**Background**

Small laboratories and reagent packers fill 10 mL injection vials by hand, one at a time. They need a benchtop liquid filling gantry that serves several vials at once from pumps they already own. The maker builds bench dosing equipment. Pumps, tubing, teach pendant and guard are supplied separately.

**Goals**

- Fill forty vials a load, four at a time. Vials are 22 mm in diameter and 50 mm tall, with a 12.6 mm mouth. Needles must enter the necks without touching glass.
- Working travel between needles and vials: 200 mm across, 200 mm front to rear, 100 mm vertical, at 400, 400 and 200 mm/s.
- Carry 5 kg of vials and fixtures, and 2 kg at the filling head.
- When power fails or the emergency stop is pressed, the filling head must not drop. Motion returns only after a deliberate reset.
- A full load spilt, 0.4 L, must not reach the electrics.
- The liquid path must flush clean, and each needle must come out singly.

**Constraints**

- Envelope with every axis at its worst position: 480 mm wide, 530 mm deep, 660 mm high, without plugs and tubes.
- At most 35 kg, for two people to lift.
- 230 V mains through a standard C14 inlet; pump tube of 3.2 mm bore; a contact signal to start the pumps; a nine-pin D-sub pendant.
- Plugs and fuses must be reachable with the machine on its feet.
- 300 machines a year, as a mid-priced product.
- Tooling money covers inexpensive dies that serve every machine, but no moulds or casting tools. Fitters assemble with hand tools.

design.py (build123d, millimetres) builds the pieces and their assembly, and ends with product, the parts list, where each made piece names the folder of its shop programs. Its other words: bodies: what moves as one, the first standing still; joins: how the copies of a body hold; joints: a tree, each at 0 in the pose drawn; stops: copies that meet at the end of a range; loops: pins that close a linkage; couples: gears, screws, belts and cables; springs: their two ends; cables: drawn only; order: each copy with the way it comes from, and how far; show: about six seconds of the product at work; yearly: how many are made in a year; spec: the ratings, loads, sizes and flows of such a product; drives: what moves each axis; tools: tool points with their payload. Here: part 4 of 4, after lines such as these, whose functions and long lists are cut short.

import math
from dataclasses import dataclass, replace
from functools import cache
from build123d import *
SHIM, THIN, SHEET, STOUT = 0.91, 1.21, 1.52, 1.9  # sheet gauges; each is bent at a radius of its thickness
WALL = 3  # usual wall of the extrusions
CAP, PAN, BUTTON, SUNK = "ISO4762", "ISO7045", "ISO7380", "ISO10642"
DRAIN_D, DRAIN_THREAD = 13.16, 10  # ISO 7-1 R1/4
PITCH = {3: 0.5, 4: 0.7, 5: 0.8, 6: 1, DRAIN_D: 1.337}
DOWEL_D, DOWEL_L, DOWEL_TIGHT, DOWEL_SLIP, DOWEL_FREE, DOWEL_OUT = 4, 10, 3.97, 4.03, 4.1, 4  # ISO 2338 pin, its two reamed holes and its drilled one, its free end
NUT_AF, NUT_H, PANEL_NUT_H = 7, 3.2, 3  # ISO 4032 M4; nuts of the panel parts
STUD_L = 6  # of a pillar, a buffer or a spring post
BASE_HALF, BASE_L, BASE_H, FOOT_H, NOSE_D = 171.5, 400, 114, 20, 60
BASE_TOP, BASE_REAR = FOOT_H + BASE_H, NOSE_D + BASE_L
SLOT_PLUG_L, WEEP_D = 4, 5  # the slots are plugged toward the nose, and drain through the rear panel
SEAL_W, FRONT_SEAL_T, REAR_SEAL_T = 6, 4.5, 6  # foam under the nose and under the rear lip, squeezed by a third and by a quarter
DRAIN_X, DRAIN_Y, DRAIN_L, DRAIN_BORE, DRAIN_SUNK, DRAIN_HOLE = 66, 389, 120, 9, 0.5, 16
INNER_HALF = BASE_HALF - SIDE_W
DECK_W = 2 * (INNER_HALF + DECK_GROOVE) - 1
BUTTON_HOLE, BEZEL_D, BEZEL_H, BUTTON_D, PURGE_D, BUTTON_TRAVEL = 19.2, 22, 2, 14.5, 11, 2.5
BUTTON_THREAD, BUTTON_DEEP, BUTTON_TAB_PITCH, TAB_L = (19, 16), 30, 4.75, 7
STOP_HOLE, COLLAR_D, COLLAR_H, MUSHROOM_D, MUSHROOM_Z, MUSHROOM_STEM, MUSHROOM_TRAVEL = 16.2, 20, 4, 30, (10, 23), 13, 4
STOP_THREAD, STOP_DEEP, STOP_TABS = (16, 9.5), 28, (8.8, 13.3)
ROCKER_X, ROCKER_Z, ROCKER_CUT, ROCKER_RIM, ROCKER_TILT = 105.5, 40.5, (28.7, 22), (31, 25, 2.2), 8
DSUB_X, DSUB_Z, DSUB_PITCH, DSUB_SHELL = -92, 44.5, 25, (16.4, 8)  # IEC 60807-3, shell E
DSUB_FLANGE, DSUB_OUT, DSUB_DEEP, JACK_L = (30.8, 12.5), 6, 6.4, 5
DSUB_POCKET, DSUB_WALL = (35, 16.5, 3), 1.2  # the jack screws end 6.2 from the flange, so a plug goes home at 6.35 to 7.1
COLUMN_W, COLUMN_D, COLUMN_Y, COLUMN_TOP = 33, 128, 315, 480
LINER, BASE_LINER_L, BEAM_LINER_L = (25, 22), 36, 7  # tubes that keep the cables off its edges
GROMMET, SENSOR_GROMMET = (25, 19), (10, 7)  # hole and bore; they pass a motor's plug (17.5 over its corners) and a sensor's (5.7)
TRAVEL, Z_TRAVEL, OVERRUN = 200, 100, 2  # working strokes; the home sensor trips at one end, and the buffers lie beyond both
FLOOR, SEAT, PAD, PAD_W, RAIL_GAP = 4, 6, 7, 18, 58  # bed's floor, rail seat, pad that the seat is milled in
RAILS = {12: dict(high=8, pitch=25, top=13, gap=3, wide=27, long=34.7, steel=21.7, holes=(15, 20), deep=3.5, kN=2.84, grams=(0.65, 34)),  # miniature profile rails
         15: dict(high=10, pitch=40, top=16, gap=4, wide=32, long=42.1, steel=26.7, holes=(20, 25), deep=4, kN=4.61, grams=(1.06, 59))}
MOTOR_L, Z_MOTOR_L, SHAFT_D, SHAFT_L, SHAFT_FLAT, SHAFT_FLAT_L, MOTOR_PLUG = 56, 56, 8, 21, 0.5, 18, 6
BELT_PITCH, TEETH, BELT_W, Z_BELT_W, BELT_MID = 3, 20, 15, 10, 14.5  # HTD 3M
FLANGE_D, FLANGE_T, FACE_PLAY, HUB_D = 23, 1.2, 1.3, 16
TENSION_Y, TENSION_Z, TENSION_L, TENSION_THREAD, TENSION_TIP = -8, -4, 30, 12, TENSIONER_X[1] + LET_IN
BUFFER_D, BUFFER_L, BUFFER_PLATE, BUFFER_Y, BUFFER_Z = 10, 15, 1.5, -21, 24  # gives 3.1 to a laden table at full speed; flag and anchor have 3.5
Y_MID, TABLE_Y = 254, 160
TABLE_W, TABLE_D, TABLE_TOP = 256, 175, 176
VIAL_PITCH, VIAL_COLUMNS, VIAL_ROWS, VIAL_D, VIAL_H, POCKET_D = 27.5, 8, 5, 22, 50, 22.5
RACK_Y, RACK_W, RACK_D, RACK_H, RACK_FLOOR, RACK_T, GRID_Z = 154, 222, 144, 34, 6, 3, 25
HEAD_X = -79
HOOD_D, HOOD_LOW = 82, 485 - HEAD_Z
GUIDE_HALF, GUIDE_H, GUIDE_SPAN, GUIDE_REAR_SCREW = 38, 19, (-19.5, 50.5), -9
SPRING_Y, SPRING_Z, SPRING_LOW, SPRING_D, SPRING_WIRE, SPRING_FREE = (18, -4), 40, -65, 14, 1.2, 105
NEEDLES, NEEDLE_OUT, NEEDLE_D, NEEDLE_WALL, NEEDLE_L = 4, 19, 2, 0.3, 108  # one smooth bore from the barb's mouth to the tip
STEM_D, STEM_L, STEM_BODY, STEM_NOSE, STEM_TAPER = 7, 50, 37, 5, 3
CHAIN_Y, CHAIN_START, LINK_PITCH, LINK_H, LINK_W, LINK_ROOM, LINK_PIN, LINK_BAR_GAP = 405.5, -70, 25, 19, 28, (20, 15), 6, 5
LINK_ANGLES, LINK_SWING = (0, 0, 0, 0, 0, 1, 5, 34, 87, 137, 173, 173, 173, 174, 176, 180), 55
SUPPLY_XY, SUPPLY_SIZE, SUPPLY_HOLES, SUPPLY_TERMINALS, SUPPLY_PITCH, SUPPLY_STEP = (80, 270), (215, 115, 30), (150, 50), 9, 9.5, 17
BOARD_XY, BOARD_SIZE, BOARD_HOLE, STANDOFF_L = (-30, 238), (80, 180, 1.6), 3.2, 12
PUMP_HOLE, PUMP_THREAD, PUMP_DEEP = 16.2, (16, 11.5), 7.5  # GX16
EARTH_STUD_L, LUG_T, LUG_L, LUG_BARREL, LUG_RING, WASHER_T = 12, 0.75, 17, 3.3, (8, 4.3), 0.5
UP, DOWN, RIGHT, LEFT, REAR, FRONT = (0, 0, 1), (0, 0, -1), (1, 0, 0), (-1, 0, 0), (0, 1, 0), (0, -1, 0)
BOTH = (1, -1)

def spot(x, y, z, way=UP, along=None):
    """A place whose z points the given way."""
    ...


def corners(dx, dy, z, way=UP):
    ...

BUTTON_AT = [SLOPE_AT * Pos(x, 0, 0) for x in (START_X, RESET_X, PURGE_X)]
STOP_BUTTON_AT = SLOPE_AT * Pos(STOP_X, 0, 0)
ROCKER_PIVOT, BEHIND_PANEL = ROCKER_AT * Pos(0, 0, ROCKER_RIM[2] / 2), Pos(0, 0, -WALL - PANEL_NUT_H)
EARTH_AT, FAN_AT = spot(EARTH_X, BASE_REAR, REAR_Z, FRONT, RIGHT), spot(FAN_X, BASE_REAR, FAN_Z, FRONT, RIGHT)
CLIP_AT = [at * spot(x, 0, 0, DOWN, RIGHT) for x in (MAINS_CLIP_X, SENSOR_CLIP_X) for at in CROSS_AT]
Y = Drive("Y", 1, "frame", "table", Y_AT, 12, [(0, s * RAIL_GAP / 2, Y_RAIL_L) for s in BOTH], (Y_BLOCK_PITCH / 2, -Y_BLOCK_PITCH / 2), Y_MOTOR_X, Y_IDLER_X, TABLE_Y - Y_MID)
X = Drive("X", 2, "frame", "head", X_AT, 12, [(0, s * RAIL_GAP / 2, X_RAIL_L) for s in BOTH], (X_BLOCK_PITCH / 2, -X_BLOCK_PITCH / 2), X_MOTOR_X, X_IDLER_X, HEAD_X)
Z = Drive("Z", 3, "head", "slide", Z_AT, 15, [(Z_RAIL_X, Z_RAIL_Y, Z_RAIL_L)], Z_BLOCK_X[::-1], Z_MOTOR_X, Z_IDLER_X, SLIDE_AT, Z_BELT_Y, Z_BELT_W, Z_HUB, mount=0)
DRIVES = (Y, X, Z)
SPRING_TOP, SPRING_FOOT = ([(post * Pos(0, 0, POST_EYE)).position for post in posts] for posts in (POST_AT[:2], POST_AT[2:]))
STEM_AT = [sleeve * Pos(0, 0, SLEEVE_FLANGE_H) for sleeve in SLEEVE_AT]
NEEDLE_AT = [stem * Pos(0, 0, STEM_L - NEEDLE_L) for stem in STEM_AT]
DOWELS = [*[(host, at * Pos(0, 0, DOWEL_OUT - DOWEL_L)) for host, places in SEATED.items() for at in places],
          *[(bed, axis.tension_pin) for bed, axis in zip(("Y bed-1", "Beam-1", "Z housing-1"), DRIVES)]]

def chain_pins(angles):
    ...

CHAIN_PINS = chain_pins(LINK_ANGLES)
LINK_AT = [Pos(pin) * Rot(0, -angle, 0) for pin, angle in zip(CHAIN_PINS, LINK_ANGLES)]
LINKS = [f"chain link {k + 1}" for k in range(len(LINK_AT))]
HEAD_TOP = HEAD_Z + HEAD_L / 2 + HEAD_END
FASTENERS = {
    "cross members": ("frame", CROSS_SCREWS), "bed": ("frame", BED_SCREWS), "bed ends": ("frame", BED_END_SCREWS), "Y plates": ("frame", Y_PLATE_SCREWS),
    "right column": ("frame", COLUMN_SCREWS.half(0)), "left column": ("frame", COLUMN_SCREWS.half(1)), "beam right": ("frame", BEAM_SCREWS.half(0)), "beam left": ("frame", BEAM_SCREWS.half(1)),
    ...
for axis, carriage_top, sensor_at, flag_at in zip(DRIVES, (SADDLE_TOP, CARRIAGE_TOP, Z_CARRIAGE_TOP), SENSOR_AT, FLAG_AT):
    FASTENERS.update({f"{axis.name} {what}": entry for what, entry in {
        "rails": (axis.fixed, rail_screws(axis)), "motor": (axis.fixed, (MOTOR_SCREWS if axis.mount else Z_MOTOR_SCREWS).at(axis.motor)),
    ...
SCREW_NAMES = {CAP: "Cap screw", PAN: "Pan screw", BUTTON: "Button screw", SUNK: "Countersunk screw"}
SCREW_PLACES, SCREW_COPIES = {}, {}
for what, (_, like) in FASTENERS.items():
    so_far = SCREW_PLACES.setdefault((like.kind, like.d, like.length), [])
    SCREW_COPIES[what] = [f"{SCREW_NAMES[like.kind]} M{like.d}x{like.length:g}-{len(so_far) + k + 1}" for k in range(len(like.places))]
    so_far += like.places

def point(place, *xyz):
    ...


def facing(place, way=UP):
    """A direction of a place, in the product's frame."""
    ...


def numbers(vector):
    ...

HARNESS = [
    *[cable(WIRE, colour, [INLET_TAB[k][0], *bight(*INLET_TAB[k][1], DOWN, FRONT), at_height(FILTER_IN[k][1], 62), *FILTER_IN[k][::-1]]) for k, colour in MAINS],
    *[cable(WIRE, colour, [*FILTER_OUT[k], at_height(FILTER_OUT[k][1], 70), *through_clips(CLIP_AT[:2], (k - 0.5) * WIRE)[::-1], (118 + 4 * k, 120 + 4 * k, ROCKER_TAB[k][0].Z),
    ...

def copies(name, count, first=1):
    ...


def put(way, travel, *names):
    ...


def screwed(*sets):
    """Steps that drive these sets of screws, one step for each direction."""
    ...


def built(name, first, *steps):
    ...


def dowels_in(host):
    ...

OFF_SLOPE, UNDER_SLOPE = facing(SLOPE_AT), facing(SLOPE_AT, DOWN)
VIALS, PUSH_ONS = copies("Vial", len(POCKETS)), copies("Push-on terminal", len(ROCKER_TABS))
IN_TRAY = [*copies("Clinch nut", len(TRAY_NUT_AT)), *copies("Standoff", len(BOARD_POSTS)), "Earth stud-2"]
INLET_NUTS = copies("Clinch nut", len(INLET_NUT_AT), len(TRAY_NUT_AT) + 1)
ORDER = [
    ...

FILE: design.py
    put(DOWN, 5, *copies("Toothed washer", 2, 3), *copies("Cable clip", len(CLIP_AT))), put(DOWN, 5, *copies("Earth lug", 2, 3)), *screwed("frame earth", "clips"),
    put(DOWN, 12, *copies("Drain pipe", 2)),
    # The tray is wired on the bench, screw terminals and all. Whatever leaves it is plugged through the open front or rear, and the fuses face the front.
    built("tray", "Floor tray-1", put(DOWN, 15, *IN_TRAY), *[put(UP, 12, name) for name in ("Toothed washer-2", "Earth lug-2", "Nut-7")],
          put(UP, 20, "Mains filter-1", *copies("Mains filter terminals", 2)), put(UP, 20, "Power supply-1", "Controller-1", *copies("Stepper driver", 3)),
          *screwed("supply", "units"), put(UP, 30, "Relay board-1"), *screwed("board")),
    put(DOWN, 50, "@tray"), *screwed("tray"), *[put(DOWN, 10, f"Foot-{k}", f"Foot washer-{k}") for k in range(1, 5)], *screwed("feet"),
    put(FRONT, 20, "Right corner block-1", "Left corner block-1"), *screwed("corners"),
    built("nose", "Control panel-1", put(DOWN, 20, "Front panel-1"), *screwed("lap"), put(REAR, 5, "Toothed washer-5"), put(REAR, 5, "Earth lug-5"), *screwed("nose earth"),
          *[put(OFF_SLOPE, 40, f"Button body-{k}", f"Button cap-{k}") for k in (1, 2)],
          put(OFF_SLOPE, 40, "Purge button body-1", "Purge button cap-1", "Purge button ring-1"), put(OFF_SLOPE, 15, "Stop button body-1", "Stop button head-1"),
          put(UNDER_SLOPE, 40, *copies("Button nut", 3), "Stop button nut-1"), put(UNDER_SLOPE, 20, "Stop button contacts-1"),
          put(REAR, 15, "Pendant socket shell-1", "Pendant socket insert-1"), put(FRONT, 8, *copies("Jack screw", 2))),
    put(FRONT, 70, "@nose"), put(RIGHT, 10, "End cap-1"), put(LEFT, 10, "End cap-2"), *screwed("end caps"),
    {"group": "mains switch", "steps": [{"put": ["Mains switch housing-1", "Mains switch rocker-1"]}, put(REAR, 12, *PUSH_ONS)]}, put(FRONT, 45, "@mains switch"),
    built("rear panel", "Rear panel-1", put(FRONT, 5, *INLET_NUTS), put(REAR, 40, "Mains inlet-1", "Earth stud-1"), *screwed("inlet"),
          *[put(FRONT, 12, name) for name in ("Toothed washer-1", "Earth lug-1", "Nut-5", *copies("Earth lug", 3, 6), "Nut-6")],  # the inlet's earth has a nut to itself
          put(FRONT, 15, "Pump socket-1"), put(REAR, 15, "Pump socket nut-1"), put(FRONT, 10, "Fan frame-1", "Fan rotor-1"),
          put(RIGHT, 12, *copies("Nut", 2)), put(LEFT, 12, *copies("Nut", 2, 3)), *screwed("fan")),
    put(REAR, 40, "@rear panel"), *screwed("rear"),
    built("table", "Table-1", put(UP, 12, *copies("Rack pin", 2), *copies("Rack stop", 2)), *screwed("rack stops")), put(UP, 20, "@table"), *screwed("table"),
    put(FRONT, 20, "Tool plate-1"), *screwed("tool plate"), put(FRONT, 20, "Needle bar-1"), *screwed("needle bar"), put(UP, 25, *copies("Sleeve", NEEDLES)),
    *[step for k in range(1, NEEDLES + 1) for step in (built(f"nozzle {k}", f"Needle stem-{k}", put(DOWN, 55, f"Needle-{k}"), put(DOWN, 65, f"Needle shank-{k}")), put(UP, 65, f"@nozzle {k}"))],
    *screwed("needles"),
    built("rack", "Rack side-1", put(LEFT, 10, "Rack floor-1", "Rack grid-1"), put(LEFT, 10, "Rack side-2")), put(UP, 15, "@rack"), put(UP, 30, *VIALS),
]


# ------------------------------------------------------------------ pieces, bodies and joints
def made(material, finish, *names):
    return {name: {"folder": name.lower().replace(" ", "_"), "material": material, "finish": finish} for name in names}


def bought(name, material, finish, grams, *threads, **more):
    return {"bought": name, "material": material, "finish": finish, "grams": grams, **({"threads": list(threads)} if threads else {}), **more}


def thread(male, d, place, z0, z1):
    return {"male": male, "d": d, "pitch": PITCH.get(d, 1), "from": numbers(point(place, 0, 0, z0)), "to": numbers(point(place, 0, 0, z1))}


def standoff(name, length, finish, grams):
    return bought(name, "brass", finish, grams, thread(True, 3, Pos(), 0, -STUD_L), thread(False, 3, Pos(), length, max(1, length - STUD_L)))


def guide_pieces(axis):
    guide, length = RAILS[axis.size], axis.rails[0][2]
    name = f"profile rail and carriage miniature {axis.size}, standard, {length} long, {guide['kN']} kN"
    belt = f"timing belt round-tooth 3 mm, {axis.belt_w} wide, endless, {axis.belt_length} long, {axis.belt_length // BELT_PITCH} teeth"
    return {f"{axis.name} rail": bought(name, "bearing steel", "ground steel", round(length * guide["grams"][0])),
            f"{axis.name} ball block": bought(name, "bearing steel", "ground steel", guide["grams"][1], *[thread(False, 3, at, 0, -guide["deep"]) for at in corners(*guide["holes"], guide["top"])]),
            f"{axis.name} belt": bought(belt, "rubber", "black rubber", round(0.0022 * axis.belt_w * axis.belt_length), flexible=True)}


def motor_pieces(axis, length, torque, stator_grams):
    name = f"two-phase stepper motor with plug, NEMA 23, {length} long, D shaft 8, 3 A, {torque} N m" + ", with power-off brake 0.5 N m, 24 V 7 W" * (axis is Z)
    entries = {"Motor caps": bought(name, "die-cast aluminium", "aluminium", 106), "Motor stator": bought(name, "laminated steel", "black paint", stator_grams),
               "Motor shaft": bought(name, "stainless steel 303", "ground steel", 9.4),
               "Pulley": bought(f"timing pulley HTD 3M, {TEETH} teeth, {axis.belt_w} mm belt, bore 8", "aluminium 6061", "aluminium", 12,
                                *[thread(False, 3, spot(0, 0, axis.hub[1], way), SHAFT_D / 2, HUB_D / 2) for way in (RIGHT, REAR)]),
               "Idler": bought(f"toothed idler pulley HTD 3M, {TEETH} teeth, {axis.belt_w} mm belt, for two 695", "aluminium 6061", "aluminium", 6),
               **({"Motor brake": bought(name, "zinc steel", "black paint", 190)} if axis is Z else {})}
    return {axis.sized(piece).rpartition("-")[0]: entry for piece, entry in entries.items()}


SILVER, PROFILE, BAR, SHEET_ALLOY = "aluminium", "aluminium 6063-T6", "aluminium 6061-T6", "aluminium 5052-H32"
PUSH_BUTTON, LIT_BUTTON = "panel push button 19 mm, momentary, flush, 5 A", "panel push button 19 mm, momentary, flush, with light ring, 5 A"
STOP_BUTTON, MAINS_SWITCH = "emergency stop button 16 mm, low 30 mm head, twist release, 2 NC", "two-pole lit rocker switch 31 x 25 for a 3 mm panel, 16 A, 230 V"
PENDANT_SOCKET, PUMP_SOCKET = "D-sub socket, 9 ways, solder cups, with riveted nuts", "GX16 panel socket with nut, 4 pins, 125 V, 5 A"
FAN, FOOT, BUFFER = "axial fan 60 x 60 x 25, 24 V 2 W, 38 m3/h", "rubber foot 25 x 20, screw hole M5, 14 kg", f"urethane rubber stop buffer {BUFFER_D} x {BUFFER_L}, 90 Shore A, with M4 stud"
DRAG_CHAIN = f"drag chain 15 x 20, R28, {len(LINK_AT)} links, with strain-relief end brackets"
FILTER = "mains filter 250 V 3 A, shrouded push-on tabs"
PIECES = {
    **made(PROFILE, SILVER, "Right side", "Left side", "Control panel", "Front panel", "Right column", "Left column", "Beam", "Y bed", "Y cover", "Z housing", "Z cover"),
    **made(BAR, SILVER, "Cross member", "Deck", "Right corner block", "Left corner block", "X carriage", "X stop block", "Y stop block", "Motor mount", "Tensioner",
           "Belt anchor", "Saddle", "Table", "Rack stop", "Top plate", "Bottom cap", "Z carriage", "Cheek", "Tool plate", "Needle bar"), **made("aluminium 7075-T6", SILVER, "Idler spacer", "Idler ring"),
    **made(SHEET_ALLOY, SILVER, "End cap", "Column cap", "Beam cover", "Hatch", "Hood", "Tube guide"), **made(SHEET_ALLOY, "#6f7476 paint", "Y end plate"),
    **made("steel DC01", "zinc steel", "Floor tray", "Rear panel"),
    **made("stainless steel 304", "stainless steel", "Belt clamp", "Flag", "Chain bracket", "Rack pin"), **made("stainless steel 316", "stainless steel", "Needle stem", "Needle shank", "Needle"),
    **made("acrylic", "clear", "Rack floor", "Rack grid", "Rack side"), **made("acetal (POM)", "white plastic", "Sleeve"), **made("FR4", "green plastic", "Relay board"),
    **guide_pieces(Y), **guide_pieces(X), **guide_pieces(Z), **motor_pieces(Y, MOTOR_L, 1.2, 585), **motor_pieces(Z, Z_MOTOR_L, 1.2, 585),
    **{f"{SCREW_NAMES[kind]} M{d}x{length:g}": {"bought": f"{kind} M{d}x{length:g}", "finish": "stainless steel"} for kind, d, length in SCREW_PLACES},
    "Cap screw M5x12": {"bought": f"{CAP} M5x12", "finish": "blackened steel"},  # the tool plate's
    "Tension screw": {"bought": f"ISO4026 M4x{TENSION_L}"},
    "Set screw": {"bought": "ISO4026 M3x4"}, "Nut": {"bought": "ISO4032 M4"}, "Dowel": {"bought": f"ISO2338 {DOWEL_D}x{DOWEL_L}"}, "Earth stud": {"bought": f"STUD M4x{EARTH_STUD_L}"},
    "Bearing inner ring": {"bought": "BEARING 695"}, "Bearing outer ring": {"bought": "BEARING 695"},
    "Buffer": bought(BUFFER, "rubber", "black rubber", 1.2), "Buffer stud": bought(BUFFER, "zinc steel", "zinc steel", 1.5, thread(True, 4, Pos(), 0, -STUD_L)),
    "Spring post": bought("spring anchor post 6, M4, with cross hole", "stainless steel 303", "stainless steel", 2.4, thread(True, 4, Pos(), 0, -STUD_L)),
    "Z spring": bought(f"extension spring {SPRING_WIRE} x {SPRING_D}, free length {SPRING_FREE}, 0.15 N/mm", "spring steel", "zinc steel", 24.5, flexible=True),
    "Home sensor": bought("slotted optical sensor with plug, 5 mm slot, NPN, 24 V 20 mA", "pc", "black plastic", 3),
    "Chain link": bought(DRAG_CHAIN, "pa66", "black plastic", 5.6),
    "Fixed chain end": bought(DRAG_CHAIN, "pa66", "black plastic", 6), "Moving chain end": bought(DRAG_CHAIN, "pa66", "black plastic", 6),
    **{name: bought(f"rubber grommet for a {hole} mm hole, {hole} x {inside}, {panel:.2g} mm panel", "rubber", "black rubber", grams, flexible=True) for name, (hole, inside), panel, grams in (
        ("Beam grommet", GROMMET, WALL, 2.5), ("Hood grommet", GROMMET, SHEET, 2.1), ("Sensor grommet", SENSOR_GROMMET, FLOOR, 0.7), ("Z sensor grommet", SENSOR_GROMMET, PAD, 0.9))},
    "Hood post": standoff(f"brass pillar M3 x {HOOD_D}, male-female, made to length", HOOD_D, "brass", 18.2),
    "Standoff": {"bought": f"STANDOFF M3x{STANDOFF_L}"}, "Clinch nut": {"bought": "CLINCH M3"}, "Lock nut": {"bought": "ISO10511 M3"},
    **{name: bought(f"closed-cell EPDM foam tape {SEAL_W} x {thickness}, self-adhesive, cut to {length:g}", "EPDM foam", "light grey plastic", grams)
       for name, length, thickness, grams in (("Front seal", DECK_W, FRONT_SEAL_T, 1.2), ("Rear seal", 2 * INNER_HALF, REAR_SEAL_T, 1.6))},
    "Slot plug": bought(f"EPDM filler strip for slot 6, cut to {SLOT_PLUG_L}", "rubber EPDM", "light grey plastic", 0.3),
    "Drain pipe": bought(f"pipe nipple R1/4 x {DRAIN_L}, threaded at one end", "stainless steel 316", "stainless steel", 69, thread(True, DRAIN_D, Pos(), 0, -DRAIN_THREAD)),
    "Push-on terminal": bought("fully insulated push-on receptacle 6.3 x 0.8, spring clip, 0.5-1.5 mm2", "pa66", "white plastic", 1),
    "Cable clip": bought("nylon P-clip 6 mm, 10 wide, M4, black", "pa6", "black plastic", 0.65, flexible=True),
    "Cable tie": bought("cable tie 2.5 x 100, nylon, 80 N", "pa66", "black plastic", 0.3, flexible=True),
    **{name: bought(f"nylon tube {LINER[0]} x {LINER[1]}, cut to {length}", "pa6", "black plastic", round(0.1 * length, 1)) for name, length in (("Base liner", BASE_LINER_L), ("Beam liner", BEAM_LINER_L))},
    "Jack screw": standoff("D-sub jack screw M3, 5 + 6", JACK_L, "nickel", 0.9),
    "Base plug": bought("hole plug 12 mm, flat head 15.5, panel 0.8 to 3.2", "pa66", "black plastic", 0.6),
    "Beam plug": bought("hole plug 10 mm, flat head 13, panel 0.8 to 3.2", "pa66", "light grey plastic", 0.5),
    "Foot": bought(FOOT, "rubber", "black rubber", 8.7), "Foot washer": bought(FOOT, "zinc steel", "zinc steel", 0.8),
    "Vial": bought("glass injection vial 10 ml, 22 x 50", "glass", "clear", 10, prop=True),
    **{name: bought(unit, "stainless steel 304", "stainless steel", 21.6, thread(True, BUTTON_THREAD[0], Pos(), 0, -BUTTON_THREAD[1])) for name, unit in (("Button body", PUSH_BUTTON), ("Purge button body", LIT_BUTTON))},
    "Button cap": bought(PUSH_BUTTON, "stainless steel 304", "stainless steel", 3.6), "Purge button cap": bought(LIT_BUTTON, "stainless steel 304", "stainless steel", 2.2),
    "Purge button ring": bought(LIT_BUTTON, "pc", "black plastic", 0.4),
    "Button nut": bought("panel nut M19 x 1", "nickel brass", "nickel", 4.2, thread(False, BUTTON_THREAD[0], Pos(), 0, PANEL_NUT_H)),
    "Stop button body": bought(STOP_BUTTON, "pa6", "black plastic", 5, thread(True, STOP_THREAD[0], Pos(), 0, -STOP_THREAD[1])), "Stop button head": bought(STOP_BUTTON, "pa6", "#b5121b plastic", 6),
    "Stop button nut": bought(STOP_BUTTON, "pa6", "grey plastic", 1.5, thread(False, STOP_THREAD[0], Pos(), 0, PANEL_NUT_H)), "Stop button contacts": bought(STOP_BUTTON, "pa6", "grey plastic", 5),
    "Mains switch housing": bought(MAINS_SWITCH, "pa66", "black plastic", 11.2), "Mains switch rocker": bought(MAINS_SWITCH, "pc", "#b5121b plastic", 3.8),
    "Pendant socket shell": bought(PENDANT_SOCKET, "zinc steel", "nickel", 4, *[thread(False, 3, Pos(s * DSUB_PITCH / 2, 0, -DSUB_WALL), 0, -3.5) for s in BOTH]),
    "Pendant socket insert": bought(PENDANT_SOCKET, "pbt", "#1f6fd0 plastic", 2.5),
    "Mains inlet": bought("IEC appliance inlet C14, 10 A, with fuse T 2.5 A, screwed, 4.8 mm tabs", "pa6", "black plastic", 18),
    "Mains filter": bought(FILTER, "zinc steel", "nickel", 56), "Mains filter terminals": bought(FILTER, "pa66", "white plastic", 2),
    "Power supply": bought("enclosed power supply 24 V 200 W, 8.8 A, 215 x 115 x 30", "aluminium", "aluminium", 660, *[thread(False, 4, at, 0, 4) for at in corners(*SUPPLY_HOLES, 0)]),
    "Stepper driver": bought("cased two-phase stepper driver, 9 to 42 V, 4 A peak, 32 microsteps, with plugs", "aluminium", "black paint", 200),
    "Controller": bought("cased three-axis dispensing controller, 24 V 5 W, 8 inputs, 8 outputs, with plugs", "zinc steel", "dark grey paint", 350),
    "Fan frame": bought(FAN, "pbt, glass-filled", "black plastic", 37.7), "Fan rotor": bought(FAN, "pbt, glass-filled", "dark grey plastic", 26),
    "Pump socket": bought(PUMP_SOCKET, "zinc alloy, nickel plated", "nickel", 11.8, thread(True, PUMP_THREAD[0], Pos(), 0, PUMP_THREAD[1])),
    "Pump socket nut": bought(PUMP_SOCKET, "brass, nickel plated", "nickel", 1.4, thread(False, PUMP_THREAD[0], Pos(), 0, PANEL_NUT_H)),
    "Earth lug": bought("ring terminal M4 with long crimp barrel, 0.5-1.5 mm2", "copper, tinned", "tin", 0.6),
    "Toothed washer": bought("toothed lock washer M4, DIN 6798 A", "zinc steel", "zinc steel", 0.14),
}

BODIES = {
    "frame": [],
    "table": ["Saddle-1", "Table-1", "Rack floor-1", "Rack grid-1", *[name for piece in ("Rack stop", "Rack pin", "Rack side") for name in copies(piece, 2)], *dowels_in("Saddle-1"), *VIALS],
    "head": ["X carriage-1", *dowels_in("X carriage-1"), "Z housing-1", *dowels_in("Z housing-1"), "Top plate-1", "Bottom cap-1", "Z cover-1", "Hood-1", "Hood post-1", "Hood grommet-1", "Z sensor grommet-1", "Tube guide-1",
             "Chain bracket-1", "Moving chain end-1", "Cable tie-2", *copies("Lock nut", 2), "Z rail-1", "Z motor caps-1", "Z motor stator-1", "Z motor brake-1", "Z belt-1", *copies("Spring post", 2), *copies("Z spring", 2),
             *map(Z.shared, ("Tensioner", "Tension screw", "Idler spacer", "Home sensor")), *[name for piece in ("Bearing inner ring", "Idler ring", "Buffer", "Buffer stud") for name in copies(piece, 2, 5)]],
    "slide": ["Z carriage-1", *copies("Spring post", 2, 3), *copies("Cheek", 2), "Tool plate-1", "Needle bar-1", *[name for piece in ("Sleeve", "Needle stem", "Needle shank", "Needle") for name in copies(piece, NEEDLES)]],
    "start button": ["Button cap-1"], "reset button": ["Button cap-2"], "purge button": ["Purge button cap-1"], "stop button": ["Stop button head-1"],
    "mains switch": ["Mains switch rocker-1"], "fan": ["Fan rotor-1"],
}
BODIES.update({link: [name] for link, name in zip(LINKS, copies("Chain link", len(LINKS)))})
for what, (carrier, _) in FASTENERS.items():
    BODIES[carrier] += SCREW_COPIES[what]
for axis in DRIVES:
    BODIES[axis.moving] += [*copies(f"{axis.name} ball block", len(axis.block_places)), *map(axis.shared, ("Belt anchor", "Belt clamp", "Flag"))]
    BODIES[f"{axis.name} rotor"] = [axis.sized("Motor shaft"), axis.sized("Pulley"), *copies("Set screw", 2, 2 * axis.number - 1)]
    BODIES[f"{axis.name} idler"] = [axis.sized("Idler"), *copies("Bearing outer ring", 2, 2 * axis.number - 1)]

RANGES = {axis.name: [s * (travel / 2 + OVERRUN) - axis.carriage_x for s in (-1, 1)] for axis, travel in zip(DRIVES, (TRAVEL, TRAVEL, Z_TRAVEL))}
NEEDLE_TIPS = Vector(HEAD_X, *numbers(NEEDLE_AT[0].position)[1:])
FIRST_FOUR = -NEEDLES * VIAL_PITCH / 2 - HEAD_X  # X over the left half of the rack
REAR_ROW = NEEDLE_TIPS.Y - RACK_Y - (VIAL_ROWS - 1) / 2 * VIAL_PITCH  # Y under the needles
DIP, LIFT = (TABLE_TOP + RACK_FLOOR + VIAL_H + over - NEEDLE_TIPS.Z for over in (-4, 15))  # Z with the tips in the necks, and clear of them
SHOW_STEP = 5


def joint(name, kind, on, moves, place, way, **more):
    return {"name": name, "type": kind, "on": on, "moves": moves, "at": numbers(place.position), "axis": numbers(facing(place, way)), **more}


def bends(angles):
    """How far each link of the chain is turned against the one before."""
    return [angle - before for before, angle in zip((0, *angles), angles)]


def chain_pose(x):
    """The chain rolls half as far as the head goes: its bend passes from link to link, and its upper run settles onto the bracket."""
    at_rest, rolled, curl = bends(LINK_ANGLES), 0, 1
    for _ in range(15):
        angles = [curl * sum(bend * min(max(k + 1 - j - rolled, 0), 1) for j, bend in enumerate(at_rest)) for k in range(len(LINKS))]
        short = CHAIN_PINS[-1] + Vector(x, 0, 0) - chain_pins(angles)[-1]
        rolled, curl = rolled + short.X / (2 * LINK_PITCH), curl - short.Z / (len(LINKS) * LINK_PITCH)
    return {link: round(bend - rest, 3) for link, bend, rest in zip(LINKS, bends(angles), at_rest)}


def traverse(start, end):
    """Head and table go in a straight line from one X, Y to another, and the chain rolls with them."""
    steps = math.ceil(abs(end[0] - start[0]) / SHOW_STEP) or 1
    places = [[a + (b - a) * (k + 1) / steps for a, b in zip(start, end)] for k in range(steps)]
    return [{"move": {"X": x, "Y": y, **chain_pose(x)}, "seconds": 0.8 / steps, "steady": True} for x, y in places]


def filling(*groups):
    """For each half and row of the rack the needles go over four vials, dip into their necks and lift; then they go home."""
    places = [(0, 0), *[(FIRST_FOUR + half * NEEDLES * VIAL_PITCH, REAR_ROW + row * VIAL_PITCH) for half, row in groups]]
    steps = []
    for start, end in zip(places, places[1:]):
        steps += [*traverse(start, end), {"move": {"Z": DIP}, "seconds": 0.5}, {"move": {"Z": LIFT}, "seconds": 0.4}]
    return [*steps, {"move": {"Z": 0}, "seconds": 0.4}, *traverse(places[-1], places[0])]


product = {
    "name": "Benchtop four-needle filling gantry",
    "yearly": 300,
    "pieces": PIECES,
    "bodies": BODIES,
    "joins": [
        *[[f"Dowel-{k + 1}", host, "press"] for k, (host, _) in enumerate(DOWELS)], *[[pin, "Table-1", "press"] for pin in copies("Rack pin", 2)],
        *[[ring, axis.sized("Idler"), "press"] for axis in DRIVES for ring in copies("Bearing outer ring", 2, 2 * axis.number - 1)],
        *[[name, "Floor tray-1", "press"] for name in IN_TRAY], *[[name, "Rear panel-1", "press"] for name in ("Earth stud-1", *INLET_NUTS)],
        ["Purge button ring-1", "Purge button body-1", "press"], ["Pendant socket insert-1", "Pendant socket shell-1", "crimp"],  # both as sold
        ["Mains switch housing-1", "Front panel-1", "snap"], *[[name, "Mains switch housing-1", "clamp"] for name in PUSH_ONS],
        ["Cable tie-1", "Fixed chain end-1", "tie"], ["Cable tie-2", "Moving chain end-1", "tie"],
        *[[seal, "Deck-1", "glue"] for seal in ("Front seal-1", "Rear seal-1")],
        # Neutral silicone that only seals, as on the drain pipes' threads; screws carry the load
        *[["Deck-1", name, "glue"] for name in ("Right side-1", "Left side-1", "Y bed-1")], *[[plate, "Y bed-1", "glue"] for plate in copies("Y end plate", 2)],
        ["Slot plug-1", "Right side-1", "glue"], ["Slot plug-2", "Left side-1", "glue"], *[[liner, "Left column-1", "glue"] for liner in ("Base liner-1", "Beam liner-1")],
        *[[plug, column, "snap"] for k, column in enumerate(("Right column-1", "Left column-1")) for plug in copies("Base plug", 6, 6 * k + 1) + copies("Beam plug", 4, 4 * k + 1)],
        # By pulsed laser, without arc or filler, all round the barb's mouth and both ends of the shank, so that no gap stays open
        *[[f"{one}-{k}", f"{other}-{k}", "weld"] for k in range(1, NEEDLES + 1) for one, other in (("Needle", "Needle stem"), ("Needle shank", "Needle stem"), ("Needle", "Needle shank"))],
        *[[shelf, side, "glue"] for shelf in ("Rack floor-1", "Rack grid-1") for side in copies("Rack side", 2)],  # annealed, then joined with gap-filling acrylic cement
        ["Rack floor-1", "Table-1", "rests"], *[[vial, "Rack floor-1", "rests"] for vial in VIALS],
    ],
    "joints": [
        *[joint(axis.name, "slide", axis.fixed, axis.moving, axis.block_places[0] * Pos(0, 0, RAILS[axis.size]["high"] / 2), RIGHT, range=RANGES[axis.name]) for axis in DRIVES],
        *[joint(f"{axis.name} {wheel}", "hinge", axis.fixed, f"{axis.name} {wheel}", at * Pos(0, 0, BELT_MID), UP) for axis in DRIVES for wheel, at in (("rotor", axis.motor), ("idler", axis.idler))],
        *[joint(name, "slide", "frame", f"{name} button", at, DOWN, range=[0, BUTTON_TRAVEL]) for name, at in zip(("start", "reset", "purge"), BUTTON_AT)],
        joint("emergency stop", "slide", "frame", "stop button", STOP_BUTTON_AT, DOWN, range=[0, MUSHROOM_TRAVEL]),  # it latches, and a twist frees it
        joint("mains", "hinge", "frame", "mains switch", ROCKER_PIVOT, REAR, range=[0, 2 * ROCKER_TILT]),
        joint("fan", "hinge", "frame", "fan", FAN_AT, UP),
        *[joint(link, "hinge", before, link, at, FRONT, range=[-bend, LINK_SWING - bend], limp=True)
          for before, link, at, bend in zip(["frame", *LINKS], LINKS, LINK_AT, bends(LINK_ANGLES))],
    ],
    "loops": [{"between": [LINKS[-1], "head"], "at": numbers(CHAIN_PINS[-1]), "axis": numbers(FRONT)}],
    "stops": [{"joint": axis.name, "at": end, "between": [carriage, f"Buffer-{2 * axis.number - 1 + k}"]}
              for axis, carriage in zip(DRIVES, ("Saddle-1", "X carriage-1", "Z carriage-1")) for k, end in enumerate(RANGES[axis.name])],
    "couples": [couple for axis in DRIVES for couple in (
        {"follows": f"{axis.name} rotor", "drive": axis.name, "ratio": -360 / (TEETH * BELT_PITCH), "between": [axis.sized("Pulley"), axis.shared("Belt anchor")], "belt": f"{axis.name} belt-1"},
        {"follows": f"{axis.name} idler", "drive": f"{axis.name} rotor", "between": [axis.sized("Idler"), axis.sized("Pulley")], "belt": f"{axis.name} belt-1"})],
    # Peak is the holding torque at the pulley's pitch radius; about half of it is left at 400 mm/s, and a little more at 200.
    # Laden, with 8 N of friction, Y needs 16 N at 1 m/s2 (open vials), X 29 N at 3 m/s2, and Z with its springs 29 N at 2 m/s2.
    # To lower the slide without its payload to the bottom, against both springs, Z needs 49 N.
    "drives": [{"joint": axis.name, "by": [axis.sized("Motor stator"), axis.sized("Motor shaft")], "rated": rated, "peak": peak, "speed": speed, "brake": axis is Z}
               for axis, rated, peak, speed in ((Y, 60, 125, 400), (X, 60, 125, 400), (Z, 60, 125, 200))],
    "tools": [{"on": "Needle bar-1", "at": numbers(NEEDLE_TIPS), "payload_kg": 2}, {"on": "Table-1", "at": [0, TABLE_Y, TABLE_TOP], "payload_kg": 5}],
    "springs": [{"copy": spring, "from": ["head", numbers(top)], "to": ["slide", numbers(foot)]} for spring, top, foot in zip(copies("Z spring", 2), SPRING_TOP, SPRING_FOOT)],
    # Mains, 230 V, 200 W at most: fused inlet, filter, two-pole rocker, power supply. It keeps to the right of the base, and no other lead crosses it.
    # Earth: inlet to the rear stud; from there to the supply and its 0 V, the tray and the rear cross member; from the front one to the nose.
    # The cross members are bare, and bond sides, deck, columns and beam through masked faces.
    # 24 V, 8.8 A: power supply to the relay board and its 7.5 A fuse; a 1 A fuse feeds the controller (0.2 A), the fan (0.1 A) and the reset button.
    # Switched 24 V, 4.9 A: two force-guided stop relays in series and a soft start, to the Y, X and Z drivers, 1.5 A each; they give the motors
    # 3 A a phase (4 A peak) on four cores. Another 1 A fuse feeds the relays' coils (0.1 A) and, through the brake relay, the Z brake (0.3 A, two cores).
    # Y motor: under the deck. X motor: up the left column and along the beam. Z motor and brake: up the left column and through the chain. No encoders.
    # Controller outputs: step, direction and enable to each driver; brake release, once Z is enabled; the purge button's light; pump start, by relay to the rear socket.
    # Controller inputs: Y, X and Z home sensors (three cores each), start, purge, the stop button's second contact, drives live, pump done, pendant.
    # The stop button's first contact drops both stop relays, the brake relay and the pump relay. Reset picks them up again, unless a stop relay has stuck.
    "cables": HARNESS,
    "order": ORDER,
    "show": filling((0, 0), (1, 0), (1, VIAL_ROWS - 1)),
    "spec": {
        "size": [2 * (BASE_HALF + COLUMN_W), BASE_REAR + PUMP_THREAD[1], HEAD_TOP + GUIDE_H],
        "grams": 30000,
        "volts": 230, "watts": 200,
        "loads": [{"on": "Table-1", "newtons": 50, "way": DOWN}, {"on": "Needle bar-1", "newtons": 20, "way": DOWN}],  # the two payloads
        # The pumps stand outside; their rollers meter the liquid and shut the tubes, so the needles have no valve.
        "flows": [{"of": "water", "bar": 1, "in": numbers(point(stem, 0, 0, STEM_L - 1)), "out": numbers(point(needle, 0, 0, 1)), "bore": 1.2} for stem, needle in zip(STEM_AT, NEEDLE_AT)],
    },
}
